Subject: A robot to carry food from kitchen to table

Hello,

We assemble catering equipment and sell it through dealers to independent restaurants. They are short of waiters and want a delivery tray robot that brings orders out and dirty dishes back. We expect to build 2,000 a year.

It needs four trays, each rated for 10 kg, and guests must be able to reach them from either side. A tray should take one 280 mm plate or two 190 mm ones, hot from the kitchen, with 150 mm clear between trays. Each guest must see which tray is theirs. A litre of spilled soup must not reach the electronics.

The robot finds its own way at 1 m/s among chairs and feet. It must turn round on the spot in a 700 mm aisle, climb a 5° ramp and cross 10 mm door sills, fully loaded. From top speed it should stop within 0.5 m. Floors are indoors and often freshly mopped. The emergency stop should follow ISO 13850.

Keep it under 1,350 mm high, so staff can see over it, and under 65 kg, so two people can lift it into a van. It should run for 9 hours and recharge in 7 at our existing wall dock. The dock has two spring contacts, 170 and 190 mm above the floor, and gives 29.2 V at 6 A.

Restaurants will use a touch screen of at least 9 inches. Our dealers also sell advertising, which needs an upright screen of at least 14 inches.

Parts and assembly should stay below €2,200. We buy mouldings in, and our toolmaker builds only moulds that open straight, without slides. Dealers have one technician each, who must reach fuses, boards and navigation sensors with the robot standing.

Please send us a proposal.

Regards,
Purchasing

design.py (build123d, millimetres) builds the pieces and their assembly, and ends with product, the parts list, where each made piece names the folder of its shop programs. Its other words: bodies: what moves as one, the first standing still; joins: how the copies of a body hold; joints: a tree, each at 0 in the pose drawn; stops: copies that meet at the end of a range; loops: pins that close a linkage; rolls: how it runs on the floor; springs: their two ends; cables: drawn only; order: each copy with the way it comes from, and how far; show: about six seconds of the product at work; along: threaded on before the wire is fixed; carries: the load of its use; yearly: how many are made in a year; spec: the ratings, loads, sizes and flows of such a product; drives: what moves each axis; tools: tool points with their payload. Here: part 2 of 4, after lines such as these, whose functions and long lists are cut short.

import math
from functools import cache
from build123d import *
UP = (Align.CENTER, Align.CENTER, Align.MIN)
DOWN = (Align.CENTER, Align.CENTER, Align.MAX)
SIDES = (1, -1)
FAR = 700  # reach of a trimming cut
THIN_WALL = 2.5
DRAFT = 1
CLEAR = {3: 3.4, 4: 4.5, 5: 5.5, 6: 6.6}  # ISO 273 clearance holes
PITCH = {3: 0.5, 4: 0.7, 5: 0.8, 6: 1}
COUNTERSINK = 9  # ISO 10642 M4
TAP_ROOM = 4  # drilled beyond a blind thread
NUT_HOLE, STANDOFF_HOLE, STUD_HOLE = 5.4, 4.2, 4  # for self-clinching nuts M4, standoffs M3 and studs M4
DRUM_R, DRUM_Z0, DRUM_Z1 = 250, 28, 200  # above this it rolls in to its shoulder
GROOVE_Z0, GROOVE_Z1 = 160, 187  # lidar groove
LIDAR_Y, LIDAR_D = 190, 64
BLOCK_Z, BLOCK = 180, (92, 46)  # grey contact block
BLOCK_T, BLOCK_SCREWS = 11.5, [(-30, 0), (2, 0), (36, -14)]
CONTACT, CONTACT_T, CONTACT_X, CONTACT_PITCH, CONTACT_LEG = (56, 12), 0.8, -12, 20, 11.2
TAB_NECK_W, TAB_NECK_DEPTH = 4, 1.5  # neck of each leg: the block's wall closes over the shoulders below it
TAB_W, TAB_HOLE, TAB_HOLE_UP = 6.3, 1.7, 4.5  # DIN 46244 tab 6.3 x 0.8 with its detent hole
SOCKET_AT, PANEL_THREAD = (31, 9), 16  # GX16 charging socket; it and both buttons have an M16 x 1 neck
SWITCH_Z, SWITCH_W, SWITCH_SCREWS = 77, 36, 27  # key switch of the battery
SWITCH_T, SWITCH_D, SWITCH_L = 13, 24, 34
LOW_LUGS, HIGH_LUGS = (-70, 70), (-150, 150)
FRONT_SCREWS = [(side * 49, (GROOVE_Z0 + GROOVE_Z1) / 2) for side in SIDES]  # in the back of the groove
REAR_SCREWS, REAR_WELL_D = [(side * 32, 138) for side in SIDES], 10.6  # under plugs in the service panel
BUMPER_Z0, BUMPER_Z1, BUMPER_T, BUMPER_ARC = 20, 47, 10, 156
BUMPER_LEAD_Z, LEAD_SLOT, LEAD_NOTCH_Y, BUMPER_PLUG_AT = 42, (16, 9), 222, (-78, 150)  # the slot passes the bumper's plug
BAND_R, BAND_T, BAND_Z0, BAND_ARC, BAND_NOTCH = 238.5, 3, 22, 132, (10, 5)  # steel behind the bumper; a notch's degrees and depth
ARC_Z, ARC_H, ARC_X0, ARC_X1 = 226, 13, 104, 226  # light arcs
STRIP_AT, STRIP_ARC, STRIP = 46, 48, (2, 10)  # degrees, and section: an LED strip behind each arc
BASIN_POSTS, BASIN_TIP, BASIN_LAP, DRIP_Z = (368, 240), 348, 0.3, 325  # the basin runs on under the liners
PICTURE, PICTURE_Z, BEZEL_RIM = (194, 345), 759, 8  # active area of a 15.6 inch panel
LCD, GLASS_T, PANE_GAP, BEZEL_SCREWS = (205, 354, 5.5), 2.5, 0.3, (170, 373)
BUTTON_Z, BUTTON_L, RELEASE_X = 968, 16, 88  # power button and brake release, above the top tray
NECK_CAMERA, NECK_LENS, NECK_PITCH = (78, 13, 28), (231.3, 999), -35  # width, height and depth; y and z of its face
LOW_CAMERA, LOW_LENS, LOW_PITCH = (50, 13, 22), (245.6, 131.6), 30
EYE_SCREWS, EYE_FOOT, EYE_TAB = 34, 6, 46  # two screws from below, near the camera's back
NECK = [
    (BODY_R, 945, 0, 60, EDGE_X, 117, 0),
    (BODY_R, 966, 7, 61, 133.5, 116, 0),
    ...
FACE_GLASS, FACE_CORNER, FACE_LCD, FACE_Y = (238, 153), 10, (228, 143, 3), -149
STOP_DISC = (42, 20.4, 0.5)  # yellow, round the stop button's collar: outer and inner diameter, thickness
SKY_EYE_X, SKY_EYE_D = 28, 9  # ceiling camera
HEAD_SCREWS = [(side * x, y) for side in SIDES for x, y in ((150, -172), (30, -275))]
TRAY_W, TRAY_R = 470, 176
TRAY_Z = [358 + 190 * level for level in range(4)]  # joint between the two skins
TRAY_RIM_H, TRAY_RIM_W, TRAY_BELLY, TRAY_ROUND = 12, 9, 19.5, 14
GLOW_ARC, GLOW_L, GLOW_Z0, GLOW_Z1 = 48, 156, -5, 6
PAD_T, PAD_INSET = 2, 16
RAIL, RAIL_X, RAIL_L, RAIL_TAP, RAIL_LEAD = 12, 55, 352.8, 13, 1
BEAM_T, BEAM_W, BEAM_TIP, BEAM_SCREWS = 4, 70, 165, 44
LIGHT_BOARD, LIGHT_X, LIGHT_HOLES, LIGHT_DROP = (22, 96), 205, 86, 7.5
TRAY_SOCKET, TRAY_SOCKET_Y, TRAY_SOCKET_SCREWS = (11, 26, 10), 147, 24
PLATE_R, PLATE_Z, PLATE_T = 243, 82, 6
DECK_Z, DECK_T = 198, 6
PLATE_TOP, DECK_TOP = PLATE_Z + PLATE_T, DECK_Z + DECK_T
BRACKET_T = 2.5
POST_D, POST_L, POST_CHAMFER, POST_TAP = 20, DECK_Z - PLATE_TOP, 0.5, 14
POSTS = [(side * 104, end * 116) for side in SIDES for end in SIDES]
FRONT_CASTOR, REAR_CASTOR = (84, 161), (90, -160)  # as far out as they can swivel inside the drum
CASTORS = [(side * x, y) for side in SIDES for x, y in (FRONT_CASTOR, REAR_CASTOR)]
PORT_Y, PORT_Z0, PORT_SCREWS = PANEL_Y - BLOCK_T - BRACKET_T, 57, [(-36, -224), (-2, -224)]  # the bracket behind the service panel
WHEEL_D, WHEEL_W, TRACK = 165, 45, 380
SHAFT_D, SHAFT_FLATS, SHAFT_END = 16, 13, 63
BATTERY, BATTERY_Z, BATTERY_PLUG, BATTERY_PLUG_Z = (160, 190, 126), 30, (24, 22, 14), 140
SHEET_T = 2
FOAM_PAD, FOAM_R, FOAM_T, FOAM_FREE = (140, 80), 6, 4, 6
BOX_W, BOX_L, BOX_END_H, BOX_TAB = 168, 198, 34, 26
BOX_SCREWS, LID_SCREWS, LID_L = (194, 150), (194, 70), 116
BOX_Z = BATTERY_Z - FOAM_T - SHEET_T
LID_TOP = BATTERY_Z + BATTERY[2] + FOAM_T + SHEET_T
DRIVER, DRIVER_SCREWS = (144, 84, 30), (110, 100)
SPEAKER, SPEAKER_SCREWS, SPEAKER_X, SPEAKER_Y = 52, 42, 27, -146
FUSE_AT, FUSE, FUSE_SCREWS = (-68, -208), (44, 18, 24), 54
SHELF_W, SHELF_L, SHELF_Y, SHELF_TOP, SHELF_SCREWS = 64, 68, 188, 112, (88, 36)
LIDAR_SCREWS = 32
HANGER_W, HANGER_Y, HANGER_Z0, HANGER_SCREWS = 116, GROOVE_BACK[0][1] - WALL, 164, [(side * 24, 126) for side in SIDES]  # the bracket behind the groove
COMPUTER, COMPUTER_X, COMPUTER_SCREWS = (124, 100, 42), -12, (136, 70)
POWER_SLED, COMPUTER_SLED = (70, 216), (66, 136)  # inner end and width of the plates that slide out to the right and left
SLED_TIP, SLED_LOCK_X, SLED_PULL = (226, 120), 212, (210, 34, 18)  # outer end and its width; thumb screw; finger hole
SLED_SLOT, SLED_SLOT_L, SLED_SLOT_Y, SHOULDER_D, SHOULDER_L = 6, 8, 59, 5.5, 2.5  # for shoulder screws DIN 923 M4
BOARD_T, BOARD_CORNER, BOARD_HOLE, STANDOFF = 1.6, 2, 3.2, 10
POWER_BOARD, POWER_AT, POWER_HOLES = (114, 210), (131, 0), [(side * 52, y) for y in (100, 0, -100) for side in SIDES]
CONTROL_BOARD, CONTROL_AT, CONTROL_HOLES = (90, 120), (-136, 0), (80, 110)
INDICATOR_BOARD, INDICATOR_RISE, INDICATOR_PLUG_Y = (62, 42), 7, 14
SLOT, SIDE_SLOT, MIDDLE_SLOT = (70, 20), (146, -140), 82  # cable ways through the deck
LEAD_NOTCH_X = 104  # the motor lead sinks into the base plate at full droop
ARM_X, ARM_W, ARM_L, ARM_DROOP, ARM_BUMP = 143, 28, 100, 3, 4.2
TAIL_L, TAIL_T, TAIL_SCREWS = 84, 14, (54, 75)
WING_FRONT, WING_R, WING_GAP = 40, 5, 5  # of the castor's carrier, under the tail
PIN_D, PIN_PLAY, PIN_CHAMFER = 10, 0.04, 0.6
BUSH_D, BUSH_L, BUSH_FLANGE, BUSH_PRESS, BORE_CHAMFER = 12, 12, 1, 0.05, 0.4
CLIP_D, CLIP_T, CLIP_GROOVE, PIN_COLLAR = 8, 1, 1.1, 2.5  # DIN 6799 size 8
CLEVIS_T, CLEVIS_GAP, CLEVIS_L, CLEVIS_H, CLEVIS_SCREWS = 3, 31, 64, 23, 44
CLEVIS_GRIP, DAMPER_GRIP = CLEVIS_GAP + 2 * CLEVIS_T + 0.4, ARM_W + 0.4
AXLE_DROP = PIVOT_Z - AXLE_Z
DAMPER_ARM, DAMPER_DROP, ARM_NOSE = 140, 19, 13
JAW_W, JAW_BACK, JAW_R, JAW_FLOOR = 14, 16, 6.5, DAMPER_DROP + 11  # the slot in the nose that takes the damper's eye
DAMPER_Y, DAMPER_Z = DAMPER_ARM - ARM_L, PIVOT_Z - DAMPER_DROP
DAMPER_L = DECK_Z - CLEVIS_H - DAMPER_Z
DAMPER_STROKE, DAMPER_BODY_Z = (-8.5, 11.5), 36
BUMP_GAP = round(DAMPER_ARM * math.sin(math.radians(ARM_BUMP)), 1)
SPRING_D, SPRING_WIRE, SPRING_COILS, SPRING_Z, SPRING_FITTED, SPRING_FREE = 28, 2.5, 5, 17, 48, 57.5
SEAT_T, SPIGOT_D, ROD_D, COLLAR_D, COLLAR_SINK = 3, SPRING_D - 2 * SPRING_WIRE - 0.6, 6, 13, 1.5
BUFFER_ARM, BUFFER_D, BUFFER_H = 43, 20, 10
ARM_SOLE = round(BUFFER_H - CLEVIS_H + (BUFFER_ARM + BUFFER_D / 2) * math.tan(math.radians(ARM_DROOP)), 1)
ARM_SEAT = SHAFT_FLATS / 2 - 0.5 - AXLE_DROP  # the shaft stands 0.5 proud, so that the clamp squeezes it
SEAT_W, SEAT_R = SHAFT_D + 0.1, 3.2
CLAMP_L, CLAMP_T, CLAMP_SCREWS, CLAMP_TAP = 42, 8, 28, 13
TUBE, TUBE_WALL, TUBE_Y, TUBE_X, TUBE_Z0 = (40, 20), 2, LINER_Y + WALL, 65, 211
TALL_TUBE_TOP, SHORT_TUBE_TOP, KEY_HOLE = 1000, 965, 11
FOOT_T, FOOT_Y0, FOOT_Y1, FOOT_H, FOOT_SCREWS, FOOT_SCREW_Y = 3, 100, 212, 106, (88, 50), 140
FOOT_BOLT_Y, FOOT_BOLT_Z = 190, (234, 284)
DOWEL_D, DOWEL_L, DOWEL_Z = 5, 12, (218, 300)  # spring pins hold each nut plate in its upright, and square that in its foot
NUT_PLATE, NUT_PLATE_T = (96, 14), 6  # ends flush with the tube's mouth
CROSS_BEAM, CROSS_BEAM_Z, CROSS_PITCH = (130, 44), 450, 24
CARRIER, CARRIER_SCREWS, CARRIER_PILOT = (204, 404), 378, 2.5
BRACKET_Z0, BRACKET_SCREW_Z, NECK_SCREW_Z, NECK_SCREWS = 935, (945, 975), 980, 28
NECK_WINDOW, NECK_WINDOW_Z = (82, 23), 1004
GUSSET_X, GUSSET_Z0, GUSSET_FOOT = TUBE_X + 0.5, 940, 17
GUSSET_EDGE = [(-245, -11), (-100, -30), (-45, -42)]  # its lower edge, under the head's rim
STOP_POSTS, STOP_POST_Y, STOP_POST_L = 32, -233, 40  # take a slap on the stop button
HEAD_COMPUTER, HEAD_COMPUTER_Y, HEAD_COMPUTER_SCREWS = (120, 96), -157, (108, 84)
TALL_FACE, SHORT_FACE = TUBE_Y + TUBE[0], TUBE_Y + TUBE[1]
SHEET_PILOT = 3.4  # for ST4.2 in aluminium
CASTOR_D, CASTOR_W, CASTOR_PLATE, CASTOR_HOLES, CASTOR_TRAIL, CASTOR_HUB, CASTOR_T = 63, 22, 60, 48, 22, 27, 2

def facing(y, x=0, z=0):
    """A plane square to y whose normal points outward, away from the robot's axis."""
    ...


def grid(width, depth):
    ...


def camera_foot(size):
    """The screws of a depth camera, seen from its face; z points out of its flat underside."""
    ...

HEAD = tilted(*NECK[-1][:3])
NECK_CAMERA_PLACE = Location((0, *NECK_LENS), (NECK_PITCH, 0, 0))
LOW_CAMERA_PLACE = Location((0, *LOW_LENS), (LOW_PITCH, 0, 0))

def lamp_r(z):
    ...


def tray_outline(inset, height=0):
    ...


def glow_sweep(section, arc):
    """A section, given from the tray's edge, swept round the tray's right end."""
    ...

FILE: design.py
def make_tray_light_guide():
    with BuildPart() as guide:
        add(glow_sweep([(0.4, 0), (0, GLOW_Z1), (-3, GLOW_Z1), (-3.2, 0), (-3, GLOW_Z0), (-0.2, GLOW_Z0)], GLOW_ARC))
        add(glow_sweep([(-2.8, 0), (-2.9, 2), (-11, 2), (-11.8, 0)], GLOW_ARC + 10))  # lies in the tray's hollow rim
        Box(2 * TRAY_W, GLOW_L, 2 * TRAY_RIM_H, mode=Mode.INTERSECT)
    return guide.part


def make_tray_pad():
    with BuildPart() as pad:
        extrude(tray_outline(PAD_INSET), amount=PAD_T, dir=(0, 0, 1))
    return pad.part


# ---------------------------------------------------------------- tray frame

def make_tray_rail():
    with BuildPart() as rail:
        Box(RAIL, RAIL_L, RAIL)
        chamfer(rail.edges().filter_by(Axis.Z), RAIL_LEAD)  # leads it in between the columns
        with Locations([facing(end * RAIL_L / 2) for end in SIDES]):
            tapped_hole(6, RAIL_TAP)
        with Locations([(0, end * BEAM_SCREWS / 2) for end in SIDES]):
            Hole(4 / 2)
    return rail.part


def make_tray_beam():
    with BuildPart() as beam:
        with BuildSketch() as flat:
            right = [(RAIL_X + 15, -BEAM_W / 2), (BEAM_TIP + 12, -13), (BEAM_TIP + 12, 13), (RAIL_X + 15, BEAM_W / 2)]
            Polygon(*right, *[(-x, -y) for x, y in right], align=None)
            fillet(flat.vertices(), 6)
            with GridLocations(2 * BEAM_TIP, 0, 2, 1):
                Circle(CLEAR[5] / 2, mode=Mode.SUBTRACT)
        extrude(amount=BEAM_T)
        with Locations(Rot(180, 0, 0)), GridLocations(2 * RAIL_X, BEAM_SCREWS, 2, 2):
            CounterSinkHole(CLEAR[4] / 2, COUNTERSINK / 2, counter_sink_angle=90)
    return beam.part


# ---------------------------------------------------------------- chassis

def tapped_hole(size, thread):
    """A blind thread, downward from z = 0, with its tap drill's hole and point."""
    r, drilled = (size - PITCH[size]) / 2, thread + TAP_ROOM
    Cylinder(size / 2, thread, align=DOWN, mode=Mode.SUBTRACT)
    Cylinder(r, drilled, align=DOWN, mode=Mode.SUBTRACT)
    with Locations((0, 0, -drilled)):
        Cone(0, r, 0.6 * r, align=DOWN, mode=Mode.SUBTRACT)


def holes(d, places):
    with Locations(places):
        Circle(d / 2, mode=Mode.SUBTRACT)


def around(centres, width, depth):
    return [(x + a, y + b) for x, y in centres for a, b in grid(width, depth)]


def strip(points, thickness, plane):
    """The section of a bent sheet whose middle runs through points; bends have one thickness of radius."""
    with BuildSketch(plane) as section:
        with BuildLine():
            FilletPolyline(*points, radius=1.5 * thickness)
        trace(line_width=thickness)
    return section.sketch


def hat(width, height, brim, thickness):
    """A hat section across x that stands on z = 0."""
    x, t = (width - thickness) / 2, thickness / 2
    return strip([(-brim / 2, t), (-x, t), (-x, height - t), (x, height - t), (x, t), (brim / 2, t)], thickness, Plane.XZ)


def channel(width, height, thickness, plane=Plane.XZ):
    """A U section, `width` outside, whose web lies on z = 0."""
    x, t = (width - thickness) / 2, thickness / 2
    return strip([(-x, height), (-x, t), (x, t), (x, height)], thickness, plane)


def sled_guides(side):
    inner = (POWER_SLED if side > 0 else COMPUTER_SLED)[0]
    return [(inner + side * SLED_SLOT_L, end * SLED_SLOT_Y) for end in SIDES]


CASTOR_SCREWS = around(CASTORS, CASTOR_HOLES, CASTOR_HOLES)
LOW_CLEVIS_SCREWS = [(side * ARM_X, end * CLEVIS_SCREWS / 2 - ARM_L) for side in SIDES for end in SIDES]
HIGH_CLEVIS_SCREWS = [(side * ARM_X, DAMPER_Y + end * CLEVIS_SCREWS / 2) for side in SIDES for end in SIDES]
BUFFERS = [(side * ARM_X, BUFFER_ARM - ARM_L) for side in SIDES]
SPEAKERS = [(side * SPEAKER_X, SPEAKER_Y) for side in SIDES]
SPEAKER_HOLES = around(SPEAKERS, SPEAKER_SCREWS, SPEAKER_SCREWS)
FUSE_HOLES = [(FUSE_AT[0] + side * FUSE_SCREWS / 2, FUSE_AT[1]) for side in SIDES]
SHELF_HOLES = around([(0, SHELF_Y - 4)], *SHELF_SCREWS)
DECK_SLOTS = [(side * SIDE_SLOT[0], SIDE_SLOT[1]) for side in SIDES] + [(0, end * MIDDLE_SLOT) for end in SIDES]
FOOT_HOLES = around([(0, end * FOOT_SCREW_Y) for end in SIDES], *FOOT_SCREWS)
POWER_STANDOFFS = [(POWER_AT[0] + x, POWER_AT[1] + y) for x, y in POWER_HOLES]
CONTROL_STANDOFFS = around([CONTROL_AT], *CONTROL_HOLES)
COMPUTER_STUDS = around([(COMPUTER_X, 0)], *COMPUTER_SCREWS)
SLED_GUIDES, SLED_LOCKS = sled_guides(1) + sled_guides(-1), [(side * SLED_LOCK_X, 0) for side in SIDES]
LIDAR_HOLES = around([(0, LIDAR_Y)], LIDAR_SCREWS, LIDAR_SCREWS)
PLATE_THREADS = {6: [(x, y) for x, y in CASTOR_SCREWS if y > 0] + LOW_CLEVIS_SCREWS + BUFFERS, 5: grid(*BOX_SCREWS) + grid(*LID_SCREWS),
                 4: FUSE_HOLES + SHELF_HOLES + SPEAKER_HOLES}
DECK_THREADS = {6: FOOT_HOLES + HIGH_CLEVIS_SCREWS, 4: grid(*BASIN_POSTS) + SLED_GUIDES + SLED_LOCKS + HANGER_SCREWS + PORT_SCREWS}


def make_base_plate():
    (x, y), reach, wing_y = REAR_CASTOR, CASTOR_PLATE / 2 + WING_GAP - 2, WING_GAP - WING_FRONT - ARM_L
    with BuildSketch() as rocker_bay:  # the rear castor rocks in it
        Polygon((x - reach, y - reach - 2), (FAR, y - reach - 2), (FAR, wing_y), (x + reach, wing_y), (x + reach, y + reach + 1), (x - reach, y + reach + 1), align=None)
        fillet(rocker_bay.vertices(), 3)
        mirror(about=Plane.YZ)
    with BuildPart() as plate:
        with BuildSketch():
            Circle(PLATE_R)
            RectangleRounded(BOX_W + 4, BOX_L + 4, 3, mode=Mode.SUBTRACT)
            with GridLocations(TRACK + WHEEL_W, 0, 2, 1):  # open to the sides, so that the wheels slide out
                RectangleRounded(2 * WHEEL_W + 14, WHEEL_D + 11, 12, mode=Mode.SUBTRACT)
            with GridLocations(2 * ARM_X, 0, 2, 1):
                SlotOverall(2 * (ARM_X - LEAD_NOTCH_X), 20, mode=Mode.SUBTRACT)
            with Locations((0, 9)), GridLocations(2 * ARM_X + 8, 0, 2, 1):
                RectangleRounded(ARM_W + 18, 102, 5, mode=Mode.SUBTRACT)
            add(rocker_bay.sketch, mode=Mode.SUBTRACT)
            with Locations((0, -PORT_Y)):  # the port bracket leans on this flat, and the main switch lies in the notch
                Rectangle(PLATE_R, 10, align=(Align.CENTER, Align.MAX), mode=Mode.SUBTRACT)
                RectangleRounded(SWITCH_W + 2, 2 * SWITCH_L + 12, 4, mode=Mode.SUBTRACT)
            with Locations((0, PLATE_R)):  # the bumper's lead is laid in from the front
                RectangleRounded(LEAD_SLOT[0], 2 * (PLATE_R - LEAD_NOTCH_Y), 5, mode=Mode.SUBTRACT)
            holes(SPEAKER - 10, SPEAKERS)
            holes(CLEAR[6], POSTS)
            for size, places in PLATE_THREADS.items():
                holes(size, places)
        extrude(amount=PLATE_T)
    return plate.part


def make_deck():
    with BuildPart() as deck:
        with BuildSketch():
            Circle(PLATE_R)
            with Locations((0, BRACKET_T - PORT_Y)):  # clears the bend of the port bracket
                Rectangle(PLATE_R, 10, align=(Align.CENTER, Align.MAX), mode=Mode.SUBTRACT)
            with Locations(DECK_SLOTS):
                SlotOverall(*SLOT, mode=Mode.SUBTRACT)
            holes(CLEAR[6], POSTS)
            for size, places in DECK_THREADS.items():
                holes(size, places)
        extrude(amount=DECK_T)
    return deck.part


def sled(side, inner, width, fixings):
    """A plate that slides in from one side, under the heads of two shoulder screws; a thumb screw locks it."""
    tip, knee = SLED_TIP[0], SLED_TIP[0] - 36
    with BuildPart() as plate:
        with BuildSketch() as flat:
            half = [(inner, -width / 2), (side * knee, -width / 2), (side * tip, -SLED_TIP[1] / 2)]
            Polygon(*(half + [(x, -y) for x, y in reversed(half)])[::side], align=None)
            with Locations([(inner, y) for _, y in sled_guides(side)]):
                SlotCenterToCenter(2 * SLED_SLOT_L, SLED_SLOT, mode=Mode.SUBTRACT)
            fillet(flat.vertices().filter_by(lambda v: abs(v.X - inner) < 0.01 or side * v.X > knee - 1), 2.5)
            holes(CLEAR[4], [(side * SLED_LOCK_X, 0)])
            holes(SLED_PULL[2], [(side * SLED_PULL[0], SLED_PULL[1])])
            for d, places in fixings:
                holes(d, places)
        extrude(amount=SHEET_T)
    return plate.part


def make_power_sled():
    return sled(1, *POWER_SLED, [(STANDOFF_HOLE, POWER_STANDOFFS)])


def make_computer_sled():
    return sled(-1, *COMPUTER_SLED, [(STANDOFF_HOLE, CONTROL_STANDOFFS), (STUD_HOLE, COMPUTER_STUDS)])


def make_drum_bracket():
    t = BRACKET_T
    with BuildPart() as bracket:
        extrude(strip([(HANGER_Y - t / 2, HANGER_Z0), (HANGER_Y - t / 2, DECK_Z - t / 2), (HANGER_SCREWS[0][1] - 7, DECK_Z - t / 2)], t, Plane.YZ), amount=HANGER_W / 2, both=True)
        with Locations([facing(HANGER_Y, x, z) for x, z in FRONT_SCREWS]):
            Hole(NUT_HOLE / 2, t)
        with Locations([(x, y, DECK_Z) for x, y in HANGER_SCREWS]):
            Hole(CLEAR[4] / 2, t)
    return bracket.part


BAND_NOTCHES = [math.degrees(math.asin(x / (BAND_R + BAND_T / 2))) for x in LOW_LUGS]
BAND_SLOT_ARC, BAND_SLOT_Z = math.degrees(LEAD_SLOT[0] / BAND_R), BUMPER_LEAD_Z - 5


def band_sector(z, height, middle, arc):
    with BuildPart() as sector:
        with BuildSketch(Plane.XZ.rotated((0, 0, 90 + middle - arc / 2))):
            with Locations((BAND_R, z)):
                Rectangle(BAND_T, height, align=Align.MIN)
        revolve(axis=Axis.Z, revolution_arc=arc)
    return sector.part


def make_bumper_band():
    with BuildPart() as band:
        add(band_sector(BAND_Z0, PLATE_Z - BAND_Z0, 0, BAND_ARC))
        for angle in BAND_NOTCHES:  # the drum's lugs pass
            add(band_sector(PLATE_Z - BAND_NOTCH[1], BAND_NOTCH[1], angle, BAND_NOTCH[0]), mode=Mode.SUBTRACT)
        add(band_sector(BAND_SLOT_Z, PLATE_Z - BAND_SLOT_Z, 0, BAND_SLOT_ARC), mode=Mode.SUBTRACT)  # for the bumper's lead
    return band.part


def make_port_bracket():
    t, half, top = BRACKET_T, BLOCK[0] / 2, DECK_TOP + BRACKET_T
    tab_x, tab_z, socket_z = CONTACT_X + CONTACT[0] / 2, BLOCK_Z - CONTACT_PITCH / 2, BLOCK_Z + SOCKET_AT[1]
    with BuildPart() as bracket:
        extrude(strip([(-PORT_Y - t / 2, PORT_Z0), (-PORT_Y - t / 2, top - t / 2), (PORT_SCREWS[0][1] + 8, top - t / 2)], t, Plane.YZ), amount=half, both=True)
        with BuildSketch(facing(-PORT_Y - t)):
            Polygon((tab_x - 7, top + 5), (tab_x - 7, tab_z - 6), (tab_x + 7, tab_z - 6), (tab_x + 7, socket_z - 12), (half + 5, socket_z - 12), (half + 5, top + 5), align=None)  # the charging leads pass
            with Locations([(x, BLOCK_Z + y) for x, y in BLOCK_SCREWS]):
                Circle(CLEAR[3] / 2)
            with Locations(REAR_SCREWS):
                Circle(NUT_HOLE / 2)
            with Locations((0, SWITCH_Z)):
                Circle(SWITCH_D / 2 + 0.5)
                with GridLocations(SWITCH_SCREWS, SWITCH_SCREWS, 2, 2):
                    Circle(3 / 2)
        extrude(amount=-40, mode=Mode.SUBTRACT)
        with Locations([(x, y, top) for x, y in PORT_SCREWS]):
            Hole(CLEAR[4] / 2, t)
    return bracket.part


def make_post():
    with BuildPart() as bar:
        Cylinder(POST_D / 2, POST_L, align=UP)
        chamfer(bar.edges().filter_by(GeomType.CIRCLE), POST_CHAMFER)
        with Locations(Pos(0, 0, POST_L), Rot(180, 0, 0)):
            tapped_hole(6, POST_TAP)
    return bar.part


def make_battery_box():
    height, relief = PLATE_Z - BOX_Z, 3 * SHEET_T
    with BuildPart() as box:
        x, t = (BOX_W - SHEET_T) / 2, SHEET_T / 2
        brim = BOX_SCREWS[0] / 2 + 8
        extrude(strip([(-brim, height - t), (-x, height - t), (-x, t), (x, t), (x, height - t), (brim, height - t)], SHEET_T, Plane.XZ), amount=(BOX_SCREWS[1] + BOX_TAB) / 2, both=True)
        with Locations((0, 0, height)):  # leaves four tabs
            Box(2 * brim, BOX_SCREWS[1] - BOX_TAB, 2 * relief, align=DOWN, mode=Mode.SUBTRACT)
        extrude(channel(BOX_L, BOX_END_H, SHEET_T, Plane.YZ), amount=BOX_W / 2 - 2 * relief, both=True)
        with BuildSketch(Plane.XY.offset(height)):
            with GridLocations(*BOX_SCREWS, 2, 2):
                Circle(CLEAR[5] / 2)
        extrude(amount=-SHEET_T, mode=Mode.SUBTRACT)
    return box.part


def make_battery_lid():
    height = LID_TOP - PLATE_TOP
    with BuildPart() as lid:
        extrude(hat(BOX_W, height, LID_SCREWS[0] + 12, SHEET_T), amount=LID_L / 2, both=True)
        with GridLocations(*LID_SCREWS, 2, 2):
            Hole(CLEAR[5] / 2)
        with GridLocations(*DRIVER_SCREWS, 2, 2):
            Hole(CLEAR[4] / 2)
    return lid.part


def make_battery_pad():
    with BuildPart() as pad:
        with BuildSketch():
            RectangleRounded(*FOAM_PAD, FOAM_R)
        extrude(amount=FOAM_FREE)
    return pad.part


def camera_tab(place, size, along):
    """Two points, as y and z, on the middle of a sheet that lies under a depth camera, at these distances from its face."""
    return [Vector(tuple((place * Pos(0, -depth, -(size[1] + SHEET_T) / 2)).position)[1:]) for depth in along]


def make_sensor_bracket():
    back, tip = camera_tab(LOW_CAMERA_PLACE, LOW_CAMERA, (LOW_CAMERA[2], LOW_CAMERA[2] - 2 * EYE_FOOT))
    middle = SHELF_TOP - SHEET_T / 2
    knee = (back.X - (back.Y - middle) / math.tan(math.radians(LOW_PITCH)), middle)
    with BuildPart() as bracket:
        extrude(hat(SHELF_W, SHELF_TOP - PLATE_TOP, SHELF_SCREWS[0] + 16, SHEET_T).moved(Pos(0, SHELF_Y, PLATE_TOP)), amount=SHELF_L / 2, both=True)
        extrude(strip([tip, knee, (SHELF_Y, middle)], SHEET_T, Plane.YZ), amount=EYE_TAB / 2, both=True)  # tilts the low camera up
        for d, places in ((CLEAR[4], SHELF_HOLES), (CLEAR[3], LIDAR_HOLES)):
            with Locations(places):
                Hole(d / 2, 2 * SHELF_TOP)
        with Locations(LOW_CAMERA_PLACE), Locations(camera_foot(LOW_CAMERA)):
            Hole(CLEAR[3] / 2, SHEET_T)
    return bracket.part


# ---------------------------------------------------------------- suspension

def arm_outline():
    nose, belly, eye, seat, brow = DAMPER_ARM + ARM_NOSE, -AXLE_DROP - 18.5, 11.5 - DAMPER_DROP, CLAMP_L / 2 + 4, BUFFER_ARM + 15
    with BuildSketch() as outline:
        Polygon((nose, -JAW_FLOOR - 3), (nose, eye), (ARM_L + seat + 7, eye), (ARM_L + seat, ARM_SEAT), (ARM_L - seat, ARM_SEAT), (brow + 6, 8), (0, 13),
                (4 - WING_FRONT, 7), (-WING_FRONT - 4, TAIL_T - CLEVIS_H), (-TAIL_L, TAIL_T - CLEVIS_H), (-TAIL_L, -CLEVIS_H), (1 - WING_FRONT, -CLEVIS_H),
                (7 - WING_FRONT, ARM_SOLE), (-20, ARM_SOLE), (0, -14), (20, ARM_SOLE), (brow, ARM_SOLE), (brow + 12, -38), (ARM_L - 14, belly), (ARM_L + 20, belly), align=None)
        fillet([v for v in outline.vertices() if -TAIL_L < v.X < nose], 7)
    return outline.sketch


def make_swing_arm():
    with BuildPart() as arm:
        with BuildSketch(Plane.YZ):
            add(arm_outline())
            Circle(BUSH_D / 2, mode=Mode.SUBTRACT)
            holes(PIN_D, [(DAMPER_ARM, -DAMPER_DROP)])
            with Locations((ARM_L, -AXLE_DROP - SHAFT_FLATS / 2)):  # seat of the motor shaft
                RectangleRounded(SEAT_W, 2 * SHAFT_D, SEAT_R, align=(Align.CENTER, Align.MIN), mode=Mode.SUBTRACT)
        extrude(amount=ARM_W / 2, both=True)
        chamfer([e for e in arm.edges().filter_by(GeomType.CIRCLE) if e.is_closed], BORE_CHAMFER)
        with BuildSketch(Plane.XY.offset(-JAW_FLOOR)):
            with Locations((0, DAMPER_ARM + ARM_NOSE)):
                RectangleRounded(JAW_W, 2 * (ARM_NOSE + JAW_BACK), JAW_R)
        extrude(amount=JAW_FLOOR, mode=Mode.SUBTRACT)
        with Locations((0, ARM_L, ARM_SEAT)), GridLocations(0, CLAMP_SCREWS, 1, 2):
            tapped_hole(6, CLAMP_TAP)
        with Locations([(0, -y) for y in TAIL_SCREWS]):
            Hole(CLEAR[6] / 2)
    return arm.part


WING_SCREWS = [(ARM_X - REAR_CASTOR[0], -y - ARM_L - REAR_CASTOR[1]) for y in TAIL_SCREWS]
CARRIER_THREADS = grid(CASTOR_HOLES, CASTOR_HOLES) + WING_SCREWS

def make_castor_carrier():
    """Drawn about the castor's swivel; turned over, it serves the left side."""
    pad, outer = CASTOR_PLATE / 2, ARM_X + ARM_W / 2 - REAR_CASTOR[0]
    front, rear = (-y - ARM_L - REAR_CASTOR[1] for y in (WING_FRONT, TAIL_L))
    with BuildPart() as carrier:
        with BuildSketch() as flat:
            Polygon((-pad, -pad), (pad, -pad), (outer, rear), (outer, front), (pad, front), (pad, pad), (-pad, pad), align=None)
            fillet(flat.vertices(), WING_R - 1)
            holes(6, CARRIER_THREADS)
        extrude(amount=PLATE_T)
    return carrier.part


def make_shaft_clamp():
    with BuildPart() as clamp:
        with BuildSketch():
            RectangleRounded(ARM_W, CLAMP_L + 2, 4)
            holes(CLEAR[6], [(0, end * CLAMP_SCREWS / 2) for end in SIDES])
        extrude(amount=CLAMP_T)
    return clamp.part


def make_clevis():
    top = CLEVIS_H + 11
    with BuildPart() as clevis:
        extrude(channel(CLEVIS_GAP + 2 * CLEVIS_T, top, CLEVIS_T), amount=CLEVIS_L / 2, both=True)
        with BuildSketch(Plane.YZ) as cheek:
            Polygon((-CLEVIS_L / 2, 0), (CLEVIS_L / 2, 0), (CLEVIS_L / 2, 18), (14, top), (-14, top), (-CLEVIS_L / 2, 18), align=None)
            fillet([v for v in cheek.vertices() if v.Y > 0], 5)
            holes(PIN_D, [(0, CLEVIS_H)])
        extrude(amount=CLEVIS_GAP, both=True, mode=Mode.INTERSECT)
        with GridLocations(0, CLEVIS_SCREWS, 1, 2):
            Hole(CLEAR[6] / 2)
    return clevis.part


def pin(grip):
    """A ground pin along z, with a groove for an E-clip at each end of its grip."""
    with BuildPart() as part:
        Cylinder((PIN_D - PIN_PLAY) / 2, grip + 2 * (CLIP_GROOVE + PIN_COLLAR))
        chamfer(part.edges().filter_by(GeomType.CIRCLE), PIN_CHAMFER)
        with BuildSketch(Plane.XZ):
            with Locations([(CLIP_D / 2, end * (grip + CLIP_GROOVE) / 2) for end in SIDES]):
                Rectangle(PIN_D, CLIP_GROOVE, align=(Align.MIN, Align.CENTER))
        revolve(axis=Axis.Z, mode=Mode.SUBTRACT)
    return part.part


def make_pivot_pin():
    return pin(CLEVIS_GRIP)


def make_damper_pin():
    return pin(DAMPER_GRIP)


def make_spring():
    with BuildPart() as spring:  # the coil's envelope
        Cylinder(SPRING_D / 2, SPRING_FITTED, align=UP)
        Hole(SPRING_D / 2 - SPRING_WIRE)
    return spring.part


# ---------------------------------------------------------------- column frames

FOOT_DRILLING = (CLEAR[6], FOOT_BOLT_Z), (DOWEL_D, DOWEL_Z)


def make_column_foot():
    knee = 22
    with BuildPart() as foot:
        with Locations((0, (FOOT_Y0 + FOOT_Y1) / 2)):
            add(extrude(channel(2 * (TUBE_X + FOOT_T), FOOT_H, FOOT_T), amount=(FOOT_Y1 - FOOT_Y0) / 2, both=True, mode=Mode.PRIVATE))
        with BuildSketch(Plane.YZ) as cheek:
            Polygon((FOOT_Y0, 0), (FOOT_Y1, 0), (FOOT_Y1, FOOT_H), (FOOT_BOLT_Y - 12, FOOT_H), (FOOT_Y0, knee), align=None)
            fillet([v for v in cheek.vertices() if v.Y > 0], 6)
            for d, heights in FOOT_DRILLING:
                holes(d, [(FOOT_BOLT_Y, z - DECK_TOP) for z in heights])
        extrude(amount=2 * TUBE_X, both=True, mode=Mode.INTERSECT)
        with Locations((0, FOOT_SCREW_Y)), GridLocations(*FOOT_SCREWS, 2, 2):
            Hole(CLEAR[6] / 2)
    return foot.part


def upright(width, depth, top, pilots, rail_offsets):
    """A tube along z; y = 0 is the face toward the trays, and x = 0 its middle."""
    with BuildPart() as tube:
        with BuildSketch(Plane.XY.offset(TUBE_Z0)):
            with Locations((0, depth / 2)):
                Rectangle(width, depth)
                Rectangle(width - 2 * TUBE_WALL, depth - 2 * TUBE_WALL, mode=Mode.SUBTRACT)
        extrude(amount=top - TUBE_Z0)
        with Locations([facing(depth, x, z - RAIL / 2) for x in rail_offsets for z in TRAY_Z]):
            CounterBoreHole(CLEAR[6] / 2, KEY_HOLE / 2, 2 * TUBE_WALL)
        with Locations([facing(depth, x, z) for x, z in pilots]):
            Hole(SHEET_PILOT / 2, 2 * TUBE_WALL)
        for d, heights in FOOT_DRILLING:
            with Locations([Location((0, FOOT_BOLT_Y - TUBE_Y, z), (0, 90, 0)) for z in heights]):
                Hole(d / 2)
    return tube.part


CROSS_SCREW_Z = [CROSS_BEAM_Z + end * CROSS_PITCH / 2 for end in SIDES]
CARRIER_SCREW_Z = [PICTURE_Z + end * CARRIER_SCREWS / 2 for end in SIDES]
SHORT_X = TUBE_X - TUBE[0] / 2
SHORT_OFFSETS = [side * (RAIL_X - SHORT_X) for side in SIDES]  # drilled for either side of the column
TALL_PILOTS = [(0, z) for z in (*CROSS_SCREW_Z, *BRACKET_SCREW_Z)]
SHORT_PILOTS = [(x, z) for x in SHORT_OFFSETS for z in (*CROSS_SCREW_Z, *CARRIER_SCREW_Z)]


def make_tall_upright():
    return upright(TUBE[1], TUBE[0], TALL_TUBE_TOP, TALL_PILOTS, [0])


def make_short_upright():
    return upright(*TUBE, SHORT_TUBE_TOP, SHORT_PILOTS, SHORT_OFFSETS)


NUT_PITCH, DOWEL_PITCH = FOOT_BOLT_Z[1] - FOOT_BOLT_Z[0], DOWEL_Z[1] - DOWEL_Z[0]


def make_nut_plate():
    with BuildPart() as plate:
        with BuildSketch():
            RectangleRounded(*NUT_PLATE, 3)
            holes(6, [(end * NUT_PITCH / 2, 0) for end in SIDES])
            holes(DOWEL_D, [(end * DOWEL_PITCH / 2, 0) for end in SIDES])
        extrude(amount=NUT_PLATE_T)
    return plate.part


def make_cross_beam():
    with BuildPart() as beam:
        with BuildSketch():
            RectangleRounded(*CROSS_BEAM, 4)
            holes(CLEAR[5], grid(2 * RAIL_X, CROSS_PITCH))
            with GridLocations(30, 0, 3, 1):  # for cable ties
                SlotOverall(14, 5, rotation=90, mode=Mode.SUBTRACT)
        extrude(amount=SHEET_T)
    return beam.part


def make_display_carrier():
    with BuildPart() as carrier:
        with BuildSketch():
            RectangleRounded(*CARRIER, 8)
            with GridLocations(0, 170, 1, 2):
                RectangleRounded(70, 130, 10, mode=Mode.SUBTRACT)
            holes(CLEAR[5], grid(2 * RAIL_X, CARRIER_SCREWS))
            holes(CARRIER_PILOT, grid(*BEZEL_SCREWS))
        extrude(amount=SHEET_T)
    return carrier.part


STOP_POST_PLACES = [(side * STOP_POSTS / 2, STOP_POST_Y) for side in SIDES]
NECK_HOLES = [(side * NECK_SCREWS / 2, NECK_SCREW_Z) for side in SIDES]


def make_head_bracket():
    upright_plane = facing(TALL_FACE)
    tilt = math.radians(NECK[-1][2])
    low = HEAD.to_local_coords(Vector(0, TALL_FACE + BRACKET_T / 2, BRACKET_Z0))
    knee = low.Y - (-BRACKET_T / 2 - low.Z) * math.tan(tilt)
    (wing_x, wing_y), (tail_x, tail_y) = HEAD_SCREWS[:2]
    leg = GUSSET_X + BRACKET_T + 1
    with BuildPart() as bracket:
        extrude(strip([(low.Y, low.Z), (knee, -BRACKET_T / 2), (tail_y - 7, -BRACKET_T / 2)], BRACKET_T, Plane.YZ), amount=wing_x + 7, both=True)
        with BuildSketch() as plan:
            right = [(tail_x + 10, tail_y - 7), (wing_x + 7, wing_y - 10), (wing_x + 7, wing_y + 10), (leg, knee - 25), (leg, 60)]
            Polygon(*right, *[(-x, y) for x, y in reversed(right)], align=None)
            fillet(plan.vertices(), 5)
            with Locations((0, -66)):  # cables rise through here
                RectangleRounded(84, 44, 8, mode=Mode.SUBTRACT)
            with Locations((0, HEAD_COMPUTER_Y)):
                RectangleRounded(84, 64, 8, mode=Mode.SUBTRACT)
            holes(44, [(side * 102, wing_y + 5) for side in SIDES])
            holes(CLEAR[3], around([(0, HEAD_COMPUTER_Y)], *HEAD_COMPUTER_SCREWS))
            holes(CLEAR[5], HEAD_SCREWS)
            holes(CLEAR[4], STOP_POST_PLACES)
        extrude(amount=FAR, both=True, mode=Mode.INTERSECT)
        with BuildSketch(Plane(HEAD.location.inverse() * upright_plane.location)):
            with Locations((0, NECK_WINDOW_Z)):
                RectangleRounded(*NECK_WINDOW, 3)
            with Locations([(side * RAIL_X, z) for side in SIDES for z in BRACKET_SCREW_Z]):
                Circle(CLEAR[5] / 2)
            with Locations(NECK_HOLES):
                Circle(CLEAR[4] / 2)
        extrude(amount=BRACKET_T, mode=Mode.SUBTRACT)
    return bracket.part


def make_camera_bracket():
    """Tilts the neck's camera down."""
    face, tip = camera_tab(NECK_CAMERA_PLACE, NECK_CAMERA, (0, NECK_CAMERA[2]))
    leg = TALL_FACE - SHEET_T / 2
    knee = (leg, face.Y + (leg - face.X) * math.tan(math.radians(NECK_PITCH)))
    with BuildPart() as bracket:
        extrude(strip([(leg, NECK_SCREW_Z - 8), knee, tip], SHEET_T, Plane.YZ), amount=EYE_TAB / 2, both=True)
        with Locations([facing(TALL_FACE, x, z) for x, z in NECK_HOLES]):
            Hole(CLEAR[4] / 2, SHEET_T)
        with Locations(NECK_CAMERA_PLACE), Locations(camera_foot(NECK_CAMERA)):
            Hole(CLEAR[3] / 2, SHEET_T)
    return bracket.part


def make_head_gusset():
    """Its sketch lies along the head: x forward on the rim's plane, y square to it."""
    tilt, relief = math.radians(NECK[-1][2]), 5
    toe, heel = (Vector(tuple(HEAD.to_local_coords(Vector(0, y, GUSSET_Z0)))[1:]) for y in (TALL_FACE, TALL_FACE - GUSSET_FOOT))
    knee = Vector(toe.X + (toe.Y + BRACKET_T) * math.tan(tilt), -BRACKET_T)
    with BuildPart() as gusset:
        with BuildSketch() as flat:
            Polygon(toe, knee + (toe - knee).normalized() * relief, knee - (relief, 0), (GUSSET_EDGE[0][0], -BRACKET_T), *GUSSET_EDGE, heel, align=None)
            fillet(flat.vertices().sort_by_distance(GUSSET_EDGE[-1])[0], 40)
        extrude(amount=BRACKET_T)
    return gusset.part


def make_charging_contact():
    with BuildPart() as contact:
        with Locations(Location((0, 0, CONTACT_T), (180, 0, 0))):
            add(extrude(channel(CONTACT[0], CONTACT_LEG, CONTACT_T), amount=TAB_W / 2, both=True, mode=Mode.PRIVATE))
        with BuildSketch(Plane.YZ):
            with Locations([(side * TAB_W / 2, 0) for side in SIDES]):
                Rectangle(TAB_W - TAB_NECK_W, 2 * TAB_NECK_DEPTH)
            with Locations((0, CONTACT_T - CONTACT_LEG + TAB_HOLE_UP)):
                Circle(TAB_HOLE / 2)
        extrude(amount=CONTACT[0], both=True, mode=Mode.SUBTRACT)
        with BuildSketch():
            RectangleRounded(CONTACT[0] - 6, CONTACT[1], 2)
        extrude(amount=CONTACT_T)
    return contact.part


# ---------------------------------------------------------------- circuit boards

def board(size, places):
    with BuildPart() as part:
        with BuildSketch():
            RectangleRounded(*size, BOARD_CORNER)
            holes(BOARD_HOLE, places)
        extrude(amount=BOARD_T)
    return part.part


def make_power_board():
    return board(POWER_BOARD, POWER_HOLES)


def make_controller_board():
    return board(CONTROL_BOARD, grid(*CONTROL_HOLES))


def make_indicator_board():
    with BuildPart() as part:
        with BuildSketch():
            RectangleRounded(*INDICATOR_BOARD, BOARD_CORNER)
        extrude(amount=BOARD_T)
    return part.part


def make_tray_light_board():
    return board(LIGHT_BOARD, [(0, end * LIGHT_HOLES / 2) for end in SIDES])


# ---------------------------------------------------------------- bought: 6.5 inch hub servo motor, about x, shaft toward -x

def ring(*steps):
    """Rings about x, each (inner diameter, outer diameter, from x, to x)."""
    with BuildPart() as part:
        with BuildSketch():
            for inner, outer, start, end in steps:
                with Locations((start, inner / 2)):
                    Rectangle(end - start, (outer - inner) / 2, align=Align.MIN)
        revolve(axis=Axis.X)
    return part.part


def make_motor_shaft():
    with BuildPart() as shaft:
        add(ring((8, SHAFT_D, -SHAFT_END, -28), (8, 17, -28, 0), (0, 17, 0, 19), (17, 22, -9, 9)))
        with Locations([(-SHAFT_END, 0, side * (SHAFT_FLATS + 4) / 2) for side in SIDES]):
            Box(ARM_W + 3, SHAFT_D, 4, align=(Align.MIN, Align.CENTER, Align.CENTER), mode=Mode.SUBTRACT)
    return shaft.part


def stator_slots(mode):
    with BuildSketch(Plane.YZ) as slots:
        with PolarLocations(50, 27):
            Rectangle(12, 6)
    extrude(slots.sketch, amount=12, both=True, mode=mode)


def make_motor_stator():
    with BuildPart() as stator:
        add(ring((22, 30, -6, 6), (30, 78, -1.5, 1.5), (78, 118, -12, 12)))
        stator_slots(Mode.SUBTRACT)
    return stator.part


def make_motor_winding():
    with BuildPart() as winding:
        add(ring((88, 113, 12, 16.5)))
        add(ring((88, 113, -16.5, -12)))
        stator_slots(Mode.ADD)
    return winding.part


def make_motor_rotor():
    with BuildPart() as rotor:  # 30 magnets in a steel ring
        add(ring((124, 130, -13, 13)))
        with BuildSketch(Plane.YZ):
            with PolarLocations(61, 30):
                Rectangle(3, 11)
        extrude(amount=12, both=True)
    return rotor.part


def make_motor_rim():
    with BuildPart() as rim:
        add(ring((130, 140, -18.5, 22), (0, 130, 19.5, 22), (35, 43, 9, 19.5), (30, 35, 19, 19.5)))
    return rim.part


def make_motor_cover():
    with BuildPart() as cover:
        add(ring((30, 140, -21.5, -19), (124, 140, -19, -18.5), (35, 43, -19, -9), (30, 38, -26, -21.5)))
        with BuildSketch(Plane.YZ.offset(-21.5)):  # screw heads
            with PolarLocations(66, 6):
                Circle(3)
        extrude(amount=-1.6)
    return cover.part


def make_motor_tyre():
    with BuildPart() as tyre:
        add(ring((140, WHEEL_D, -WHEEL_W / 2, WHEEL_W / 2)))
        fillet(tyre.edges().filter_by(GeomType.CIRCLE).group_by(SortBy.RADIUS)[-1], 7)
        for x in (-9, 6):
            add(ring((WHEEL_D - 4, WHEEL_D + 2, x, x + 3)), mode=Mode.SUBTRACT)
    return tyre.part


def make_motor_bearing_inner():
    return ring((17, 22.8, -5, 5))  # 6003-2RS


def make_motor_bearing_outer():
    return ring((22.9, 35, -5, 5))


def make_motor_seal():
    return ring((19, 30, -26, -21), (15.8, 19, -23.5, -22))  # lip seal 17 x 30 x 5


def make_motor_encoder():
    return ring((30, 62, -3.1, -1.5), (46, 54, -6, -3.1))


def make_motor_encoder_ring():
    return ring((43, 54, -11, -7))


# ---------------------------------------------------------------- bought: running gear

def make_castor_plate():
    with BuildPart() as plate:
        with BuildSketch():
            RectangleRounded(CASTOR_PLATE, CASTOR_PLATE, 5)
            holes(6.2, grid(CASTOR_HOLES, CASTOR_HOLES))
        extrude(amount=-CASTOR_T)
        with Locations((0, 0, -CASTOR_T)):  # upper ball race and king pin
            Cone(18.4, 14.4, 3.6, align=DOWN)
            Cylinder(4, 10.2, align=DOWN)
        with Locations((0, 0, -12.2)):
            Cone(3.6, 5.8, 1.8, align=DOWN)
    return plate.part


CASTOR_AXLE = Location((0, -CASTOR_TRAIL, CASTOR_D / 2 - PLATE_Z), (0, 90, 0))


def make_castor_fork():
    crown, axle = -10, CASTOR_D / 2 - PLATE_Z
    with BuildPart() as fork:
        with BuildSketch(Plane.XZ):
            with Locations((0, crown - PLATE_Z)):
                RectangleRounded(CASTOR_HUB + 2 * CASTOR_T, 2 * PLATE_Z, 5)
                RectangleRounded(CASTOR_HUB, 2 * (PLATE_Z - CASTOR_T), 3, mode=Mode.SUBTRACT)
        extrude(amount=CASTOR_D, both=True)
        with BuildSketch(Plane.YZ):
            Polygon((20, crown), (-20, crown), (-CASTOR_TRAIL - 8, axle + 1), (-CASTOR_TRAIL - 5, axle - 7), (4 - CASTOR_TRAIL, axle - 7), (20, crown - 8), align=None)
        extrude(amount=CASTOR_D, both=True, mode=Mode.INTERSECT)
        with Locations((0, 0, crown)):  # lower ball race
            Cone(20, 18.4, 4, align=UP)
            Hole(4.1, 12)
        with Locations(CASTOR_AXLE):
            Cylinder(3, CASTOR_HUB + 2 * CASTOR_T)
        for side in SIDES:
            with BuildSketch(Plane(CASTOR_AXLE).offset(side * (CASTOR_HUB / 2 + CASTOR_T))):
                RegularPolygon(4.8, 6, major_radius=False)
            extrude(amount=side * 3.9)
    return fork.part


def make_castor_wheel():
    with BuildPart() as wheel:
        with Locations(CASTOR_AXLE):
            Cylinder(CASTOR_D / 2, CASTOR_W)
        fillet(wheel.edges().filter_by(GeomType.CIRCLE), 3.2)
        with Locations(CASTOR_AXLE):
            with Locations([(0, 0, side * CASTOR_W / 2) for side in SIDES]):
                Cylinder(CASTOR_D / 2 - 8.5, 12, mode=Mode.SUBTRACT)
            Cylinder(7.4, CASTOR_HUB - 0.4)
            Hole(3.1)
    return wheel.part


def make_damper_rod():
    with BuildPart() as rod:  # the spring passes over its eye
        Cylinder(9, JAW_W - 0.6, rotation=(0, 90, 0))
        Cylinder(5, SPRING_Z - SEAT_T, align=UP)
        Cylinder(ROD_D / 2, 55, align=UP)
        with Locations((0, 0, SPRING_Z - SEAT_T + COLLAR_SINK)):
            Cylinder(COLLAR_D / 2, SEAT_T, align=DOWN)
        Cylinder(PIN_D / 2 + 0.03, ARM_W, rotation=(0, 90, 0), mode=Mode.SUBTRACT)
    return rod.part


def make_spring_retainer():
    with BuildPart() as retainer:  # slotted; the spring keeps it down on the rod's collar
        Cylinder(SPRING_D / 2 + 0.5, SEAT_T, align=DOWN)
        Cylinder(SPIGOT_D / 2, SEAT_T, align=UP)
        with Locations((0, 0, -SEAT_T)):
            Cylinder(COLLAR_D / 2 + 0.05, COLLAR_SINK, align=UP, mode=Mode.SUBTRACT)
        with BuildSketch():
            with Locations((0, SPRING_D / 2)):
                SlotCenterToCenter(SPRING_D, ROD_D + 0.2, rotation=90)
        extrude(amount=SEAT_T, both=True, mode=Mode.SUBTRACT)
    return retainer.part


def make_bump_rubber():
    with BuildPart() as rubber:
        Cylinder(9, DAMPER_BODY_Z - SPRING_Z - SEAT_T - BUMP_GAP, align=DOWN)
        Hole(ROD_D / 2 + 0.1)
    return rubber.part


def make_damper_body():
    seat = SPRING_Z + SPRING_FITTED
    with BuildPart() as body:
        with Locations((0, 0, DAMPER_BODY_Z)):
            Cylinder(9.5, seat - DAMPER_BODY_Z, align=UP)
        with Locations((0, 0, seat)):
            Cylinder(SPIGOT_D / 2, SEAT_T, align=DOWN)
            Cylinder(SPRING_D / 2 + 0.5, SEAT_T, align=UP)
            Cylinder(6, DAMPER_L - seat, align=UP)
        Cylinder(ROD_D / 2 + 0.04, seat + SEAT_T, align=UP, mode=Mode.SUBTRACT)
        with Locations(Location((0, 0, DAMPER_L), (0, 90, 0))):
            Cylinder(9, CLEVIS_GAP - 0.4)
            Cylinder(PIN_D / 2 + 0.03, CLEVIS_GAP, mode=Mode.SUBTRACT)
    return body.part


def make_bush():
    return ring((PIN_D + 0.02, BUSH_D + BUSH_PRESS, -BUSH_L + BUSH_FLANGE, 0), (PIN_D + 0.02, 18, 0, BUSH_FLANGE))


def make_buffer():
    with BuildPart() as buffer:
        Cylinder(BUFFER_D / 2, BUFFER_H, align=UP)
        Cylinder(6 / 2, 10, align=DOWN)
    return buffer.part


def make_bumper():
    with BuildPart() as bumper:
        with BuildSketch(Plane.XZ.rotated((0, 0, 90 - BUMPER_ARC / 2))) as section:
            with Locations((DRUM_R, BUMPER_Z0)):
                Rectangle(BUMPER_T, BUMPER_Z1 - BUMPER_Z0, align=Align.MIN)
            fillet(section.vertices().group_by(Axis.X)[-1], 7)
            with Locations((DRUM_R + BUMPER_T / 2, (BUMPER_Z0 + BUMPER_Z1) / 2)):  # switching chamber
                SlotOverall(12, 4, rotation=90, mode=Mode.SUBTRACT)
        revolve(axis=Axis.Z, revolution_arc=BUMPER_ARC)
    return bumper.part


# ---------------------------------------------------------------- bought: electrics but for their faces

def case(size, screws, fins):
    """A finned case on a flanged foot."""
    with BuildPart() as part:
        with BuildSketch():
            RectangleRounded(max(size[0], screws[0] + 10), max(size[1], screws[1] + 10), 3)
            holes(CLEAR[4], grid(*screws))
        extrude(amount=3)
        Box(*size, align=UP)
        with Locations((0, 0, size[2])), GridLocations(size[0] / (fins + 1), 0, fins, 1):
            Box(5, size[1], 5, align=DOWN, mode=Mode.SUBTRACT)
    return part.part


def make_servo_driver():
    return case(DRIVER, DRIVER_SCREWS, 13)


def make_navigation_computer():
    return case(COMPUTER, COMPUTER_SCREWS, 11)


def make_head_computer():
    with BuildPart() as computer:
        with Locations((0, 0, 6)):
            Box(*HEAD_COMPUTER, BOARD_T, align=UP)
            Box(50, 44, 16, align=UP)
            with GridLocations(0, HEAD_COMPUTER[1] - 16, 1, 2):  # rows of sockets
                Box(84, 16, 14, align=UP)
        with Locations((0, 0, 22)), GridLocations(7, 0, 6, 1):
            Box(3.5, 44, 10, align=DOWN, mode=Mode.SUBTRACT)
        with GridLocations(*HEAD_COMPUTER_SCREWS, 2, 2):
            Cylinder(3, 6, align=UP)
            Cylinder(3 / 2, 5, align=UP, mode=Mode.SUBTRACT)
    return computer.part


def make_battery():
    with BuildPart() as battery:
        Box(*BATTERY, align=UP)
        fillet(battery.edges(), 4)
        with Locations((0, -BATTERY[1] / 2, BATTERY_PLUG_Z - BATTERY_Z)):  # sunk socket
            Box(BATTERY_PLUG[0] - 3, 20, BATTERY_PLUG[2] - 3, mode=Mode.SUBTRACT)
    return battery.part


def make_battery_plug():
    with BuildPart() as plug_body:
        Box(*BATTERY_PLUG, align=(Align.CENTER, Align.MAX, Align.CENTER))
        Box(BATTERY_PLUG[0] - 2.9, 18, BATTERY_PLUG[2] - 2.9)
    return plug_body.part


def make_fuse_holder():
    with BuildPart() as holder:
        with BuildSketch():
            SlotOverall(FUSE_SCREWS + 10, 12)
            holes(CLEAR[4], [(side * FUSE_SCREWS / 2, 0) for side in SIDES])
        extrude(amount=3)
        Box(*FUSE, align=UP)
        fillet(holder.edges().group_by(Axis.Z)[-1], 3)
    return holder.part


def make_lidar():
    with BuildPart() as lidar:
        Box(LIDAR_D - 6, LIDAR_D - 6, GROOVE_Z0 - SHELF_TOP - 10, align=UP)
        fillet(lidar.edges().filter_by(Axis.Z), 6)
        Cylinder(LIDAR_D / 2, GROOVE_Z1 - SHELF_TOP - 4, align=UP)
        chamfer(lidar.edges().group_by(Axis.Z)[-1], 2)
        with GridLocations(LIDAR_SCREWS, LIDAR_SCREWS, 2, 2):
            Cylinder(3 / 2, 6, align=UP, mode=Mode.SUBTRACT)
    return lidar.part


def depth_camera(size):
    """It looks along +y from its face at the origin."""
    with BuildPart() as camera:
        with BuildSketch(Plane.XZ):
            SlotOverall(*size[:2])
        extrude(amount=size[2])
        with Locations(camera_foot(size)):
            Cylinder(3 / 2, 5, align=DOWN, mode=Mode.SUBTRACT)
    return camera.part


def make_low_camera():
    return depth_camera(LOW_CAMERA)


def make_neck_camera():
    return depth_camera(NECK_CAMERA)


def make_bumper_connector():
    with BuildPart() as connector:
        Box(12, 20, 11, align=(Align.CENTER, Align.MAX, Align.MIN))
        with Locations((0, 0, 2)):  # the plug on the bumper's lead, with its latch
            Box(10, 10, 7, align=(Align.CENTER, Align.MIN, Align.MIN))
    return connector.part


def make_sky_module():
    with BuildPart() as module:
        Box(14, 14, 12, align=DOWN)
        Cylinder(SKY_EYE_D / 2, THIN_WALL, align=UP)
    return module.part


def make_speaker():
    with BuildPart() as speaker:
        with BuildSketch():
            RectangleRounded(SPEAKER, SPEAKER, 5)
            holes(CLEAR[4], grid(SPEAKER_SCREWS, SPEAKER_SCREWS))
        extrude(amount=2)
        Cone(24, 12, 18, align=UP)
        with Locations((0, 0, 18)):
            Cylinder(19, 14, align=UP)
        Cone(21, 8, 12, align=UP, mode=Mode.SUBTRACT)
    return speaker.part


def make_main_switch():
    with BuildPart() as switch:
        with BuildSketch():
            RectangleRounded(SWITCH_W, SWITCH_W, 3)
            holes(CLEAR[3], grid(SWITCH_SCREWS, SWITCH_SCREWS))
        extrude(amount=SWITCH_T)
        Cylinder(10.5, SWITCH_T + 3, align=UP)
        Cylinder(SWITCH_D / 2, SWITCH_L, align=DOWN)
        with Locations((0, 0, SWITCH_T + 3)):
            Cylinder(7.5, 2, align=DOWN, mode=Mode.SUBTRACT)
            Box(2.4, 10, 14, align=DOWN, mode=Mode.SUBTRACT)
    return switch.part


def make_charging_socket():
    with BuildPart() as socket:  # GX16, three poles
        Cylinder(9.5, 1.5, align=UP)
        Cylinder(PANEL_THREAD / 2, 10, align=DOWN)
        with Locations((0, 0, 1.5)):
            Cylinder(6.3, 9, align=DOWN, mode=Mode.SUBTRACT)
        with Locations((0, 0, -14)), PolarLocations(3.2, 3):
            Cylinder(1.2, 13, align=UP)
    return socket.part


def make_tray_socket():
    with BuildPart() as socket:
        with BuildSketch(Plane.XY.offset(RAIL / 2 - LIGHT_DROP)):
            with Locations((0, 4)):
                SlotOverall(TRAY_SOCKET_SCREWS + 8, 8)
            holes(BOARD_HOLE, [(side * TRAY_SOCKET_SCREWS / 2, 4) for side in SIDES])
        extrude(amount=-BOARD_T)
        Box(*TRAY_SOCKET, align=(Align.CENTER, Align.MIN, Align.CENTER))
        with Locations(facing(TRAY_SOCKET[1])):
            Hole(5.6 / 2, 10)
    return socket.part


def make_push_button():
    with BuildPart() as button:
        Cylinder(PANEL_THREAD / 2 + 2, 1.5, align=UP)
        chamfer(button.edges().group_by(Axis.Z)[-1], 0.8)
        Cylinder(PANEL_THREAD / 2, BUTTON_L, align=DOWN)
    return button.part


def make_panel_nut():
    with BuildPart() as nut:
        Cylinder(10, 4, align=DOWN)
        with PolarLocations(10, 12):
            Hole(1)
        Hole(PANEL_THREAD / 2)
    return nut.part


def make_stop_body():
    with BuildPart() as body:
        Cylinder(10, 5, align=UP)
        fillet(body.edges().group_by(Axis.Z)[-1], 1.2)
        Cylinder(PANEL_THREAD / 2, 9.5, align=DOWN)
        with Locations((0, 0, 5)):
            Cylinder(6.7, 5, align=DOWN, mode=Mode.SUBTRACT)
    return body.part


def make_stop_disc():
    with BuildPart() as disc:
        Cylinder(STOP_DISC[0] / 2, STOP_DISC[2], align=UP)
        Hole(STOP_DISC[1] / 2)
    return disc.part


def make_stop_head():
    with BuildPart() as head:
        with Locations((0, 0, 13)):
            Cylinder(15, 14, align=UP)
        fillet(head.edges().group_by(Axis.Z)[-1], 7)
        fillet(head.edges().group_by(Axis.Z)[0], 1.5)
        with Locations((0, 0, 4)):
            Cylinder(6.6, 10, align=UP)
    return head.part


def make_stop_contacts():
    with BuildPart() as contacts:
        with Locations((0, 0, -9.5)):
            Box(20, 20, 6, align=DOWN)
            with GridLocations(8.8, 0, 2, 1):
                Box(8.5, 17.8, 18.5, align=DOWN)
        with Locations((0, 0, -28)), GridLocations(8.8, 13.3, 2, 2):
            Box(2.8, 0.5, 6, align=DOWN)
    return contacts.part


def make_display_panel():
    with BuildPart() as panel:
        Box(*LCD, align=UP)
        with Locations((0, -85)):  # video and backlight board
            Box(40, 80, 13, align=DOWN)
    return panel.part


def glass(size, radius, thickness):
    with BuildPart() as pane:
        with BuildSketch():
            RectangleRounded(*size, radius)
        extrude(amount=thickness)
    return pane.part


def make_display_glass():
    return glass(LCD[:2], 1, GLASS_T)


def make_face_glass():
    return glass(FACE_GLASS, FACE_CORNER, GLASS_T)


def make_face_panel():
    return glass(FACE_LCD[:2], 2, FACE_LCD[2])


def make_light_strip():
    with BuildPart() as lights:
        with BuildSketch(Plane.XZ.rotated((0, 0, 90 - STRIP_ARC / 2))):
            with Locations(Location((lamp_r(ARC_Z), ARC_Z), DRAFT)):
                Rectangle(*STRIP, align=(Align.MIN, Align.CENTER))
        revolve(axis=Axis.Z, revolution_arc=STRIP_ARC)
    return lights.part


# ---------------------------------------------------------------- an order on the top tray

def make_drink_can():
    with BuildPart() as can:  # 330 ml
        with BuildSketch(Plane.XZ):
            Polygon((0, 0), (25, 0), (33, 8), (33, 101), (27, 112), (27, 115), (25.5, 115), (25, 111), (0, 111), align=None)
        revolve(axis=Axis.Z)
    return can.part


def make_drink_cup():
    with BuildPart() as cup:
        Cone(31, 44, 156, align=UP)
        with Locations((0, 0, 156)):
            Cylinder(46, 4, align=UP)
    return cup.part


# ---------------------------------------------------------------- bought: fasteners

SCREW_HEADS = {  # diameter, height, key
    ("ISO4762", 5): (8.5, 5, 4), ("ISO4762", 6): (10, 6, 5), ("ISO7380", 4): (7.6, 2.2, 2.5),
    ("ISO7045", 3): (5.6, 2.4, 0), ("TAPPING", 2.9): (5.5, 2.4, 0), ("TAPPING", 4.2): (8, 3.5, 0)}


@cache
def make_screw(standard, d, length):
    head_d, head_h, key = SCREW_HEADS[standard, d]
    with BuildPart() as screw:
        Cylinder(head_d / 2, head_h, align=UP)
        fillet(screw.edges().group_by(Axis.Z)[-1], 0.5 if standard == "ISO4762" else 0.7 * head_h)
        Cylinder(d / 2, length, align=DOWN)
        chamfer(screw.edges().group_by(Axis.Z)[0], d * (0.35 if standard == "TAPPING" else 0.1))
        with BuildSketch(Plane.XY.offset(head_h)):
            if key:
                RegularPolygon(key / 2, 6, major_radius=False)
            else:
                Rectangle(0.7 * d, 0.18 * d)
                Rectangle(0.18 * d, 0.7 * d)
        extrude(amount=-0.55 * head_h, mode=Mode.SUBTRACT)
    return screw.part


def make_countersunk_screw():
    with BuildPart() as screw:  # ISO 10642 M4 x 12
        Cone(4 / 2, 8.96 / 2, 2.48, align=DOWN)
        Cylinder(4 / 2, 12, align=DOWN)
        chamfer(screw.edges().group_by(Axis.Z)[0], 0.4)
        with BuildSketch():
            RegularPolygon(2.5 / 2, 6, major_radius=False)
        extrude(amount=-1.8, mode=Mode.SUBTRACT)
    return screw.part


def make_lock_nut():
    with BuildPart() as nut:  # ISO 10511 M4
        with BuildSketch():
            RegularPolygon(7 / 2, 6, major_radius=False)
        extrude(amount=3.2)
        Cylinder(3.3, 5, align=UP)
        Hole(4 / 2)
    return nut.part


def make_stop_post():
    with BuildPart() as spacer:
        with BuildSketch():
            RegularPolygon(7 / 2, 6, major_radius=False)
        extrude(amount=STOP_POST_L)
        with Locations(Pos(0, 0, STOP_POST_L), Rot(180, 0, 0)):
            Hole(4 / 2, 8)
    return spacer.part


def make_slot_grommet():
    with BuildPart() as grommet:
        for z, height, grow in ((-2, 2, 1.2), (0, DECK_T, 0), (DECK_T, 1.5, 4)):
            with BuildSketch(Plane.XY.offset(z)):
                SlotOverall(SLOT[0] + grow, SLOT[1] + grow)
                SlotOverall(SLOT[0] - 3, SLOT[1] - 3, mode=Mode.SUBTRACT)
            extrude(amount=height)
    return grommet.part


def make_clinch_nut():
    with BuildPart() as nut:
        Cylinder(7.9 / 2, 2, align=UP)
        Cylinder(NUT_HOLE / 2, 0.9, align=DOWN)
        Hole(4 / 2)
    return nut.part


def make_clinch_standoff():
    with BuildPart() as standoff:
        Cylinder(STANDOFF_HOLE / 2, STANDOFF, align=UP)
        Hole(3 / 2)
    return standoff.part


def make_clinch_stud():
    with BuildPart() as stud:
        Cylinder(STUD_HOLE / 2, 12, align=UP)
        chamfer(stud.edges().group_by(Axis.Z)[-1], 0.45)
    return stud.part
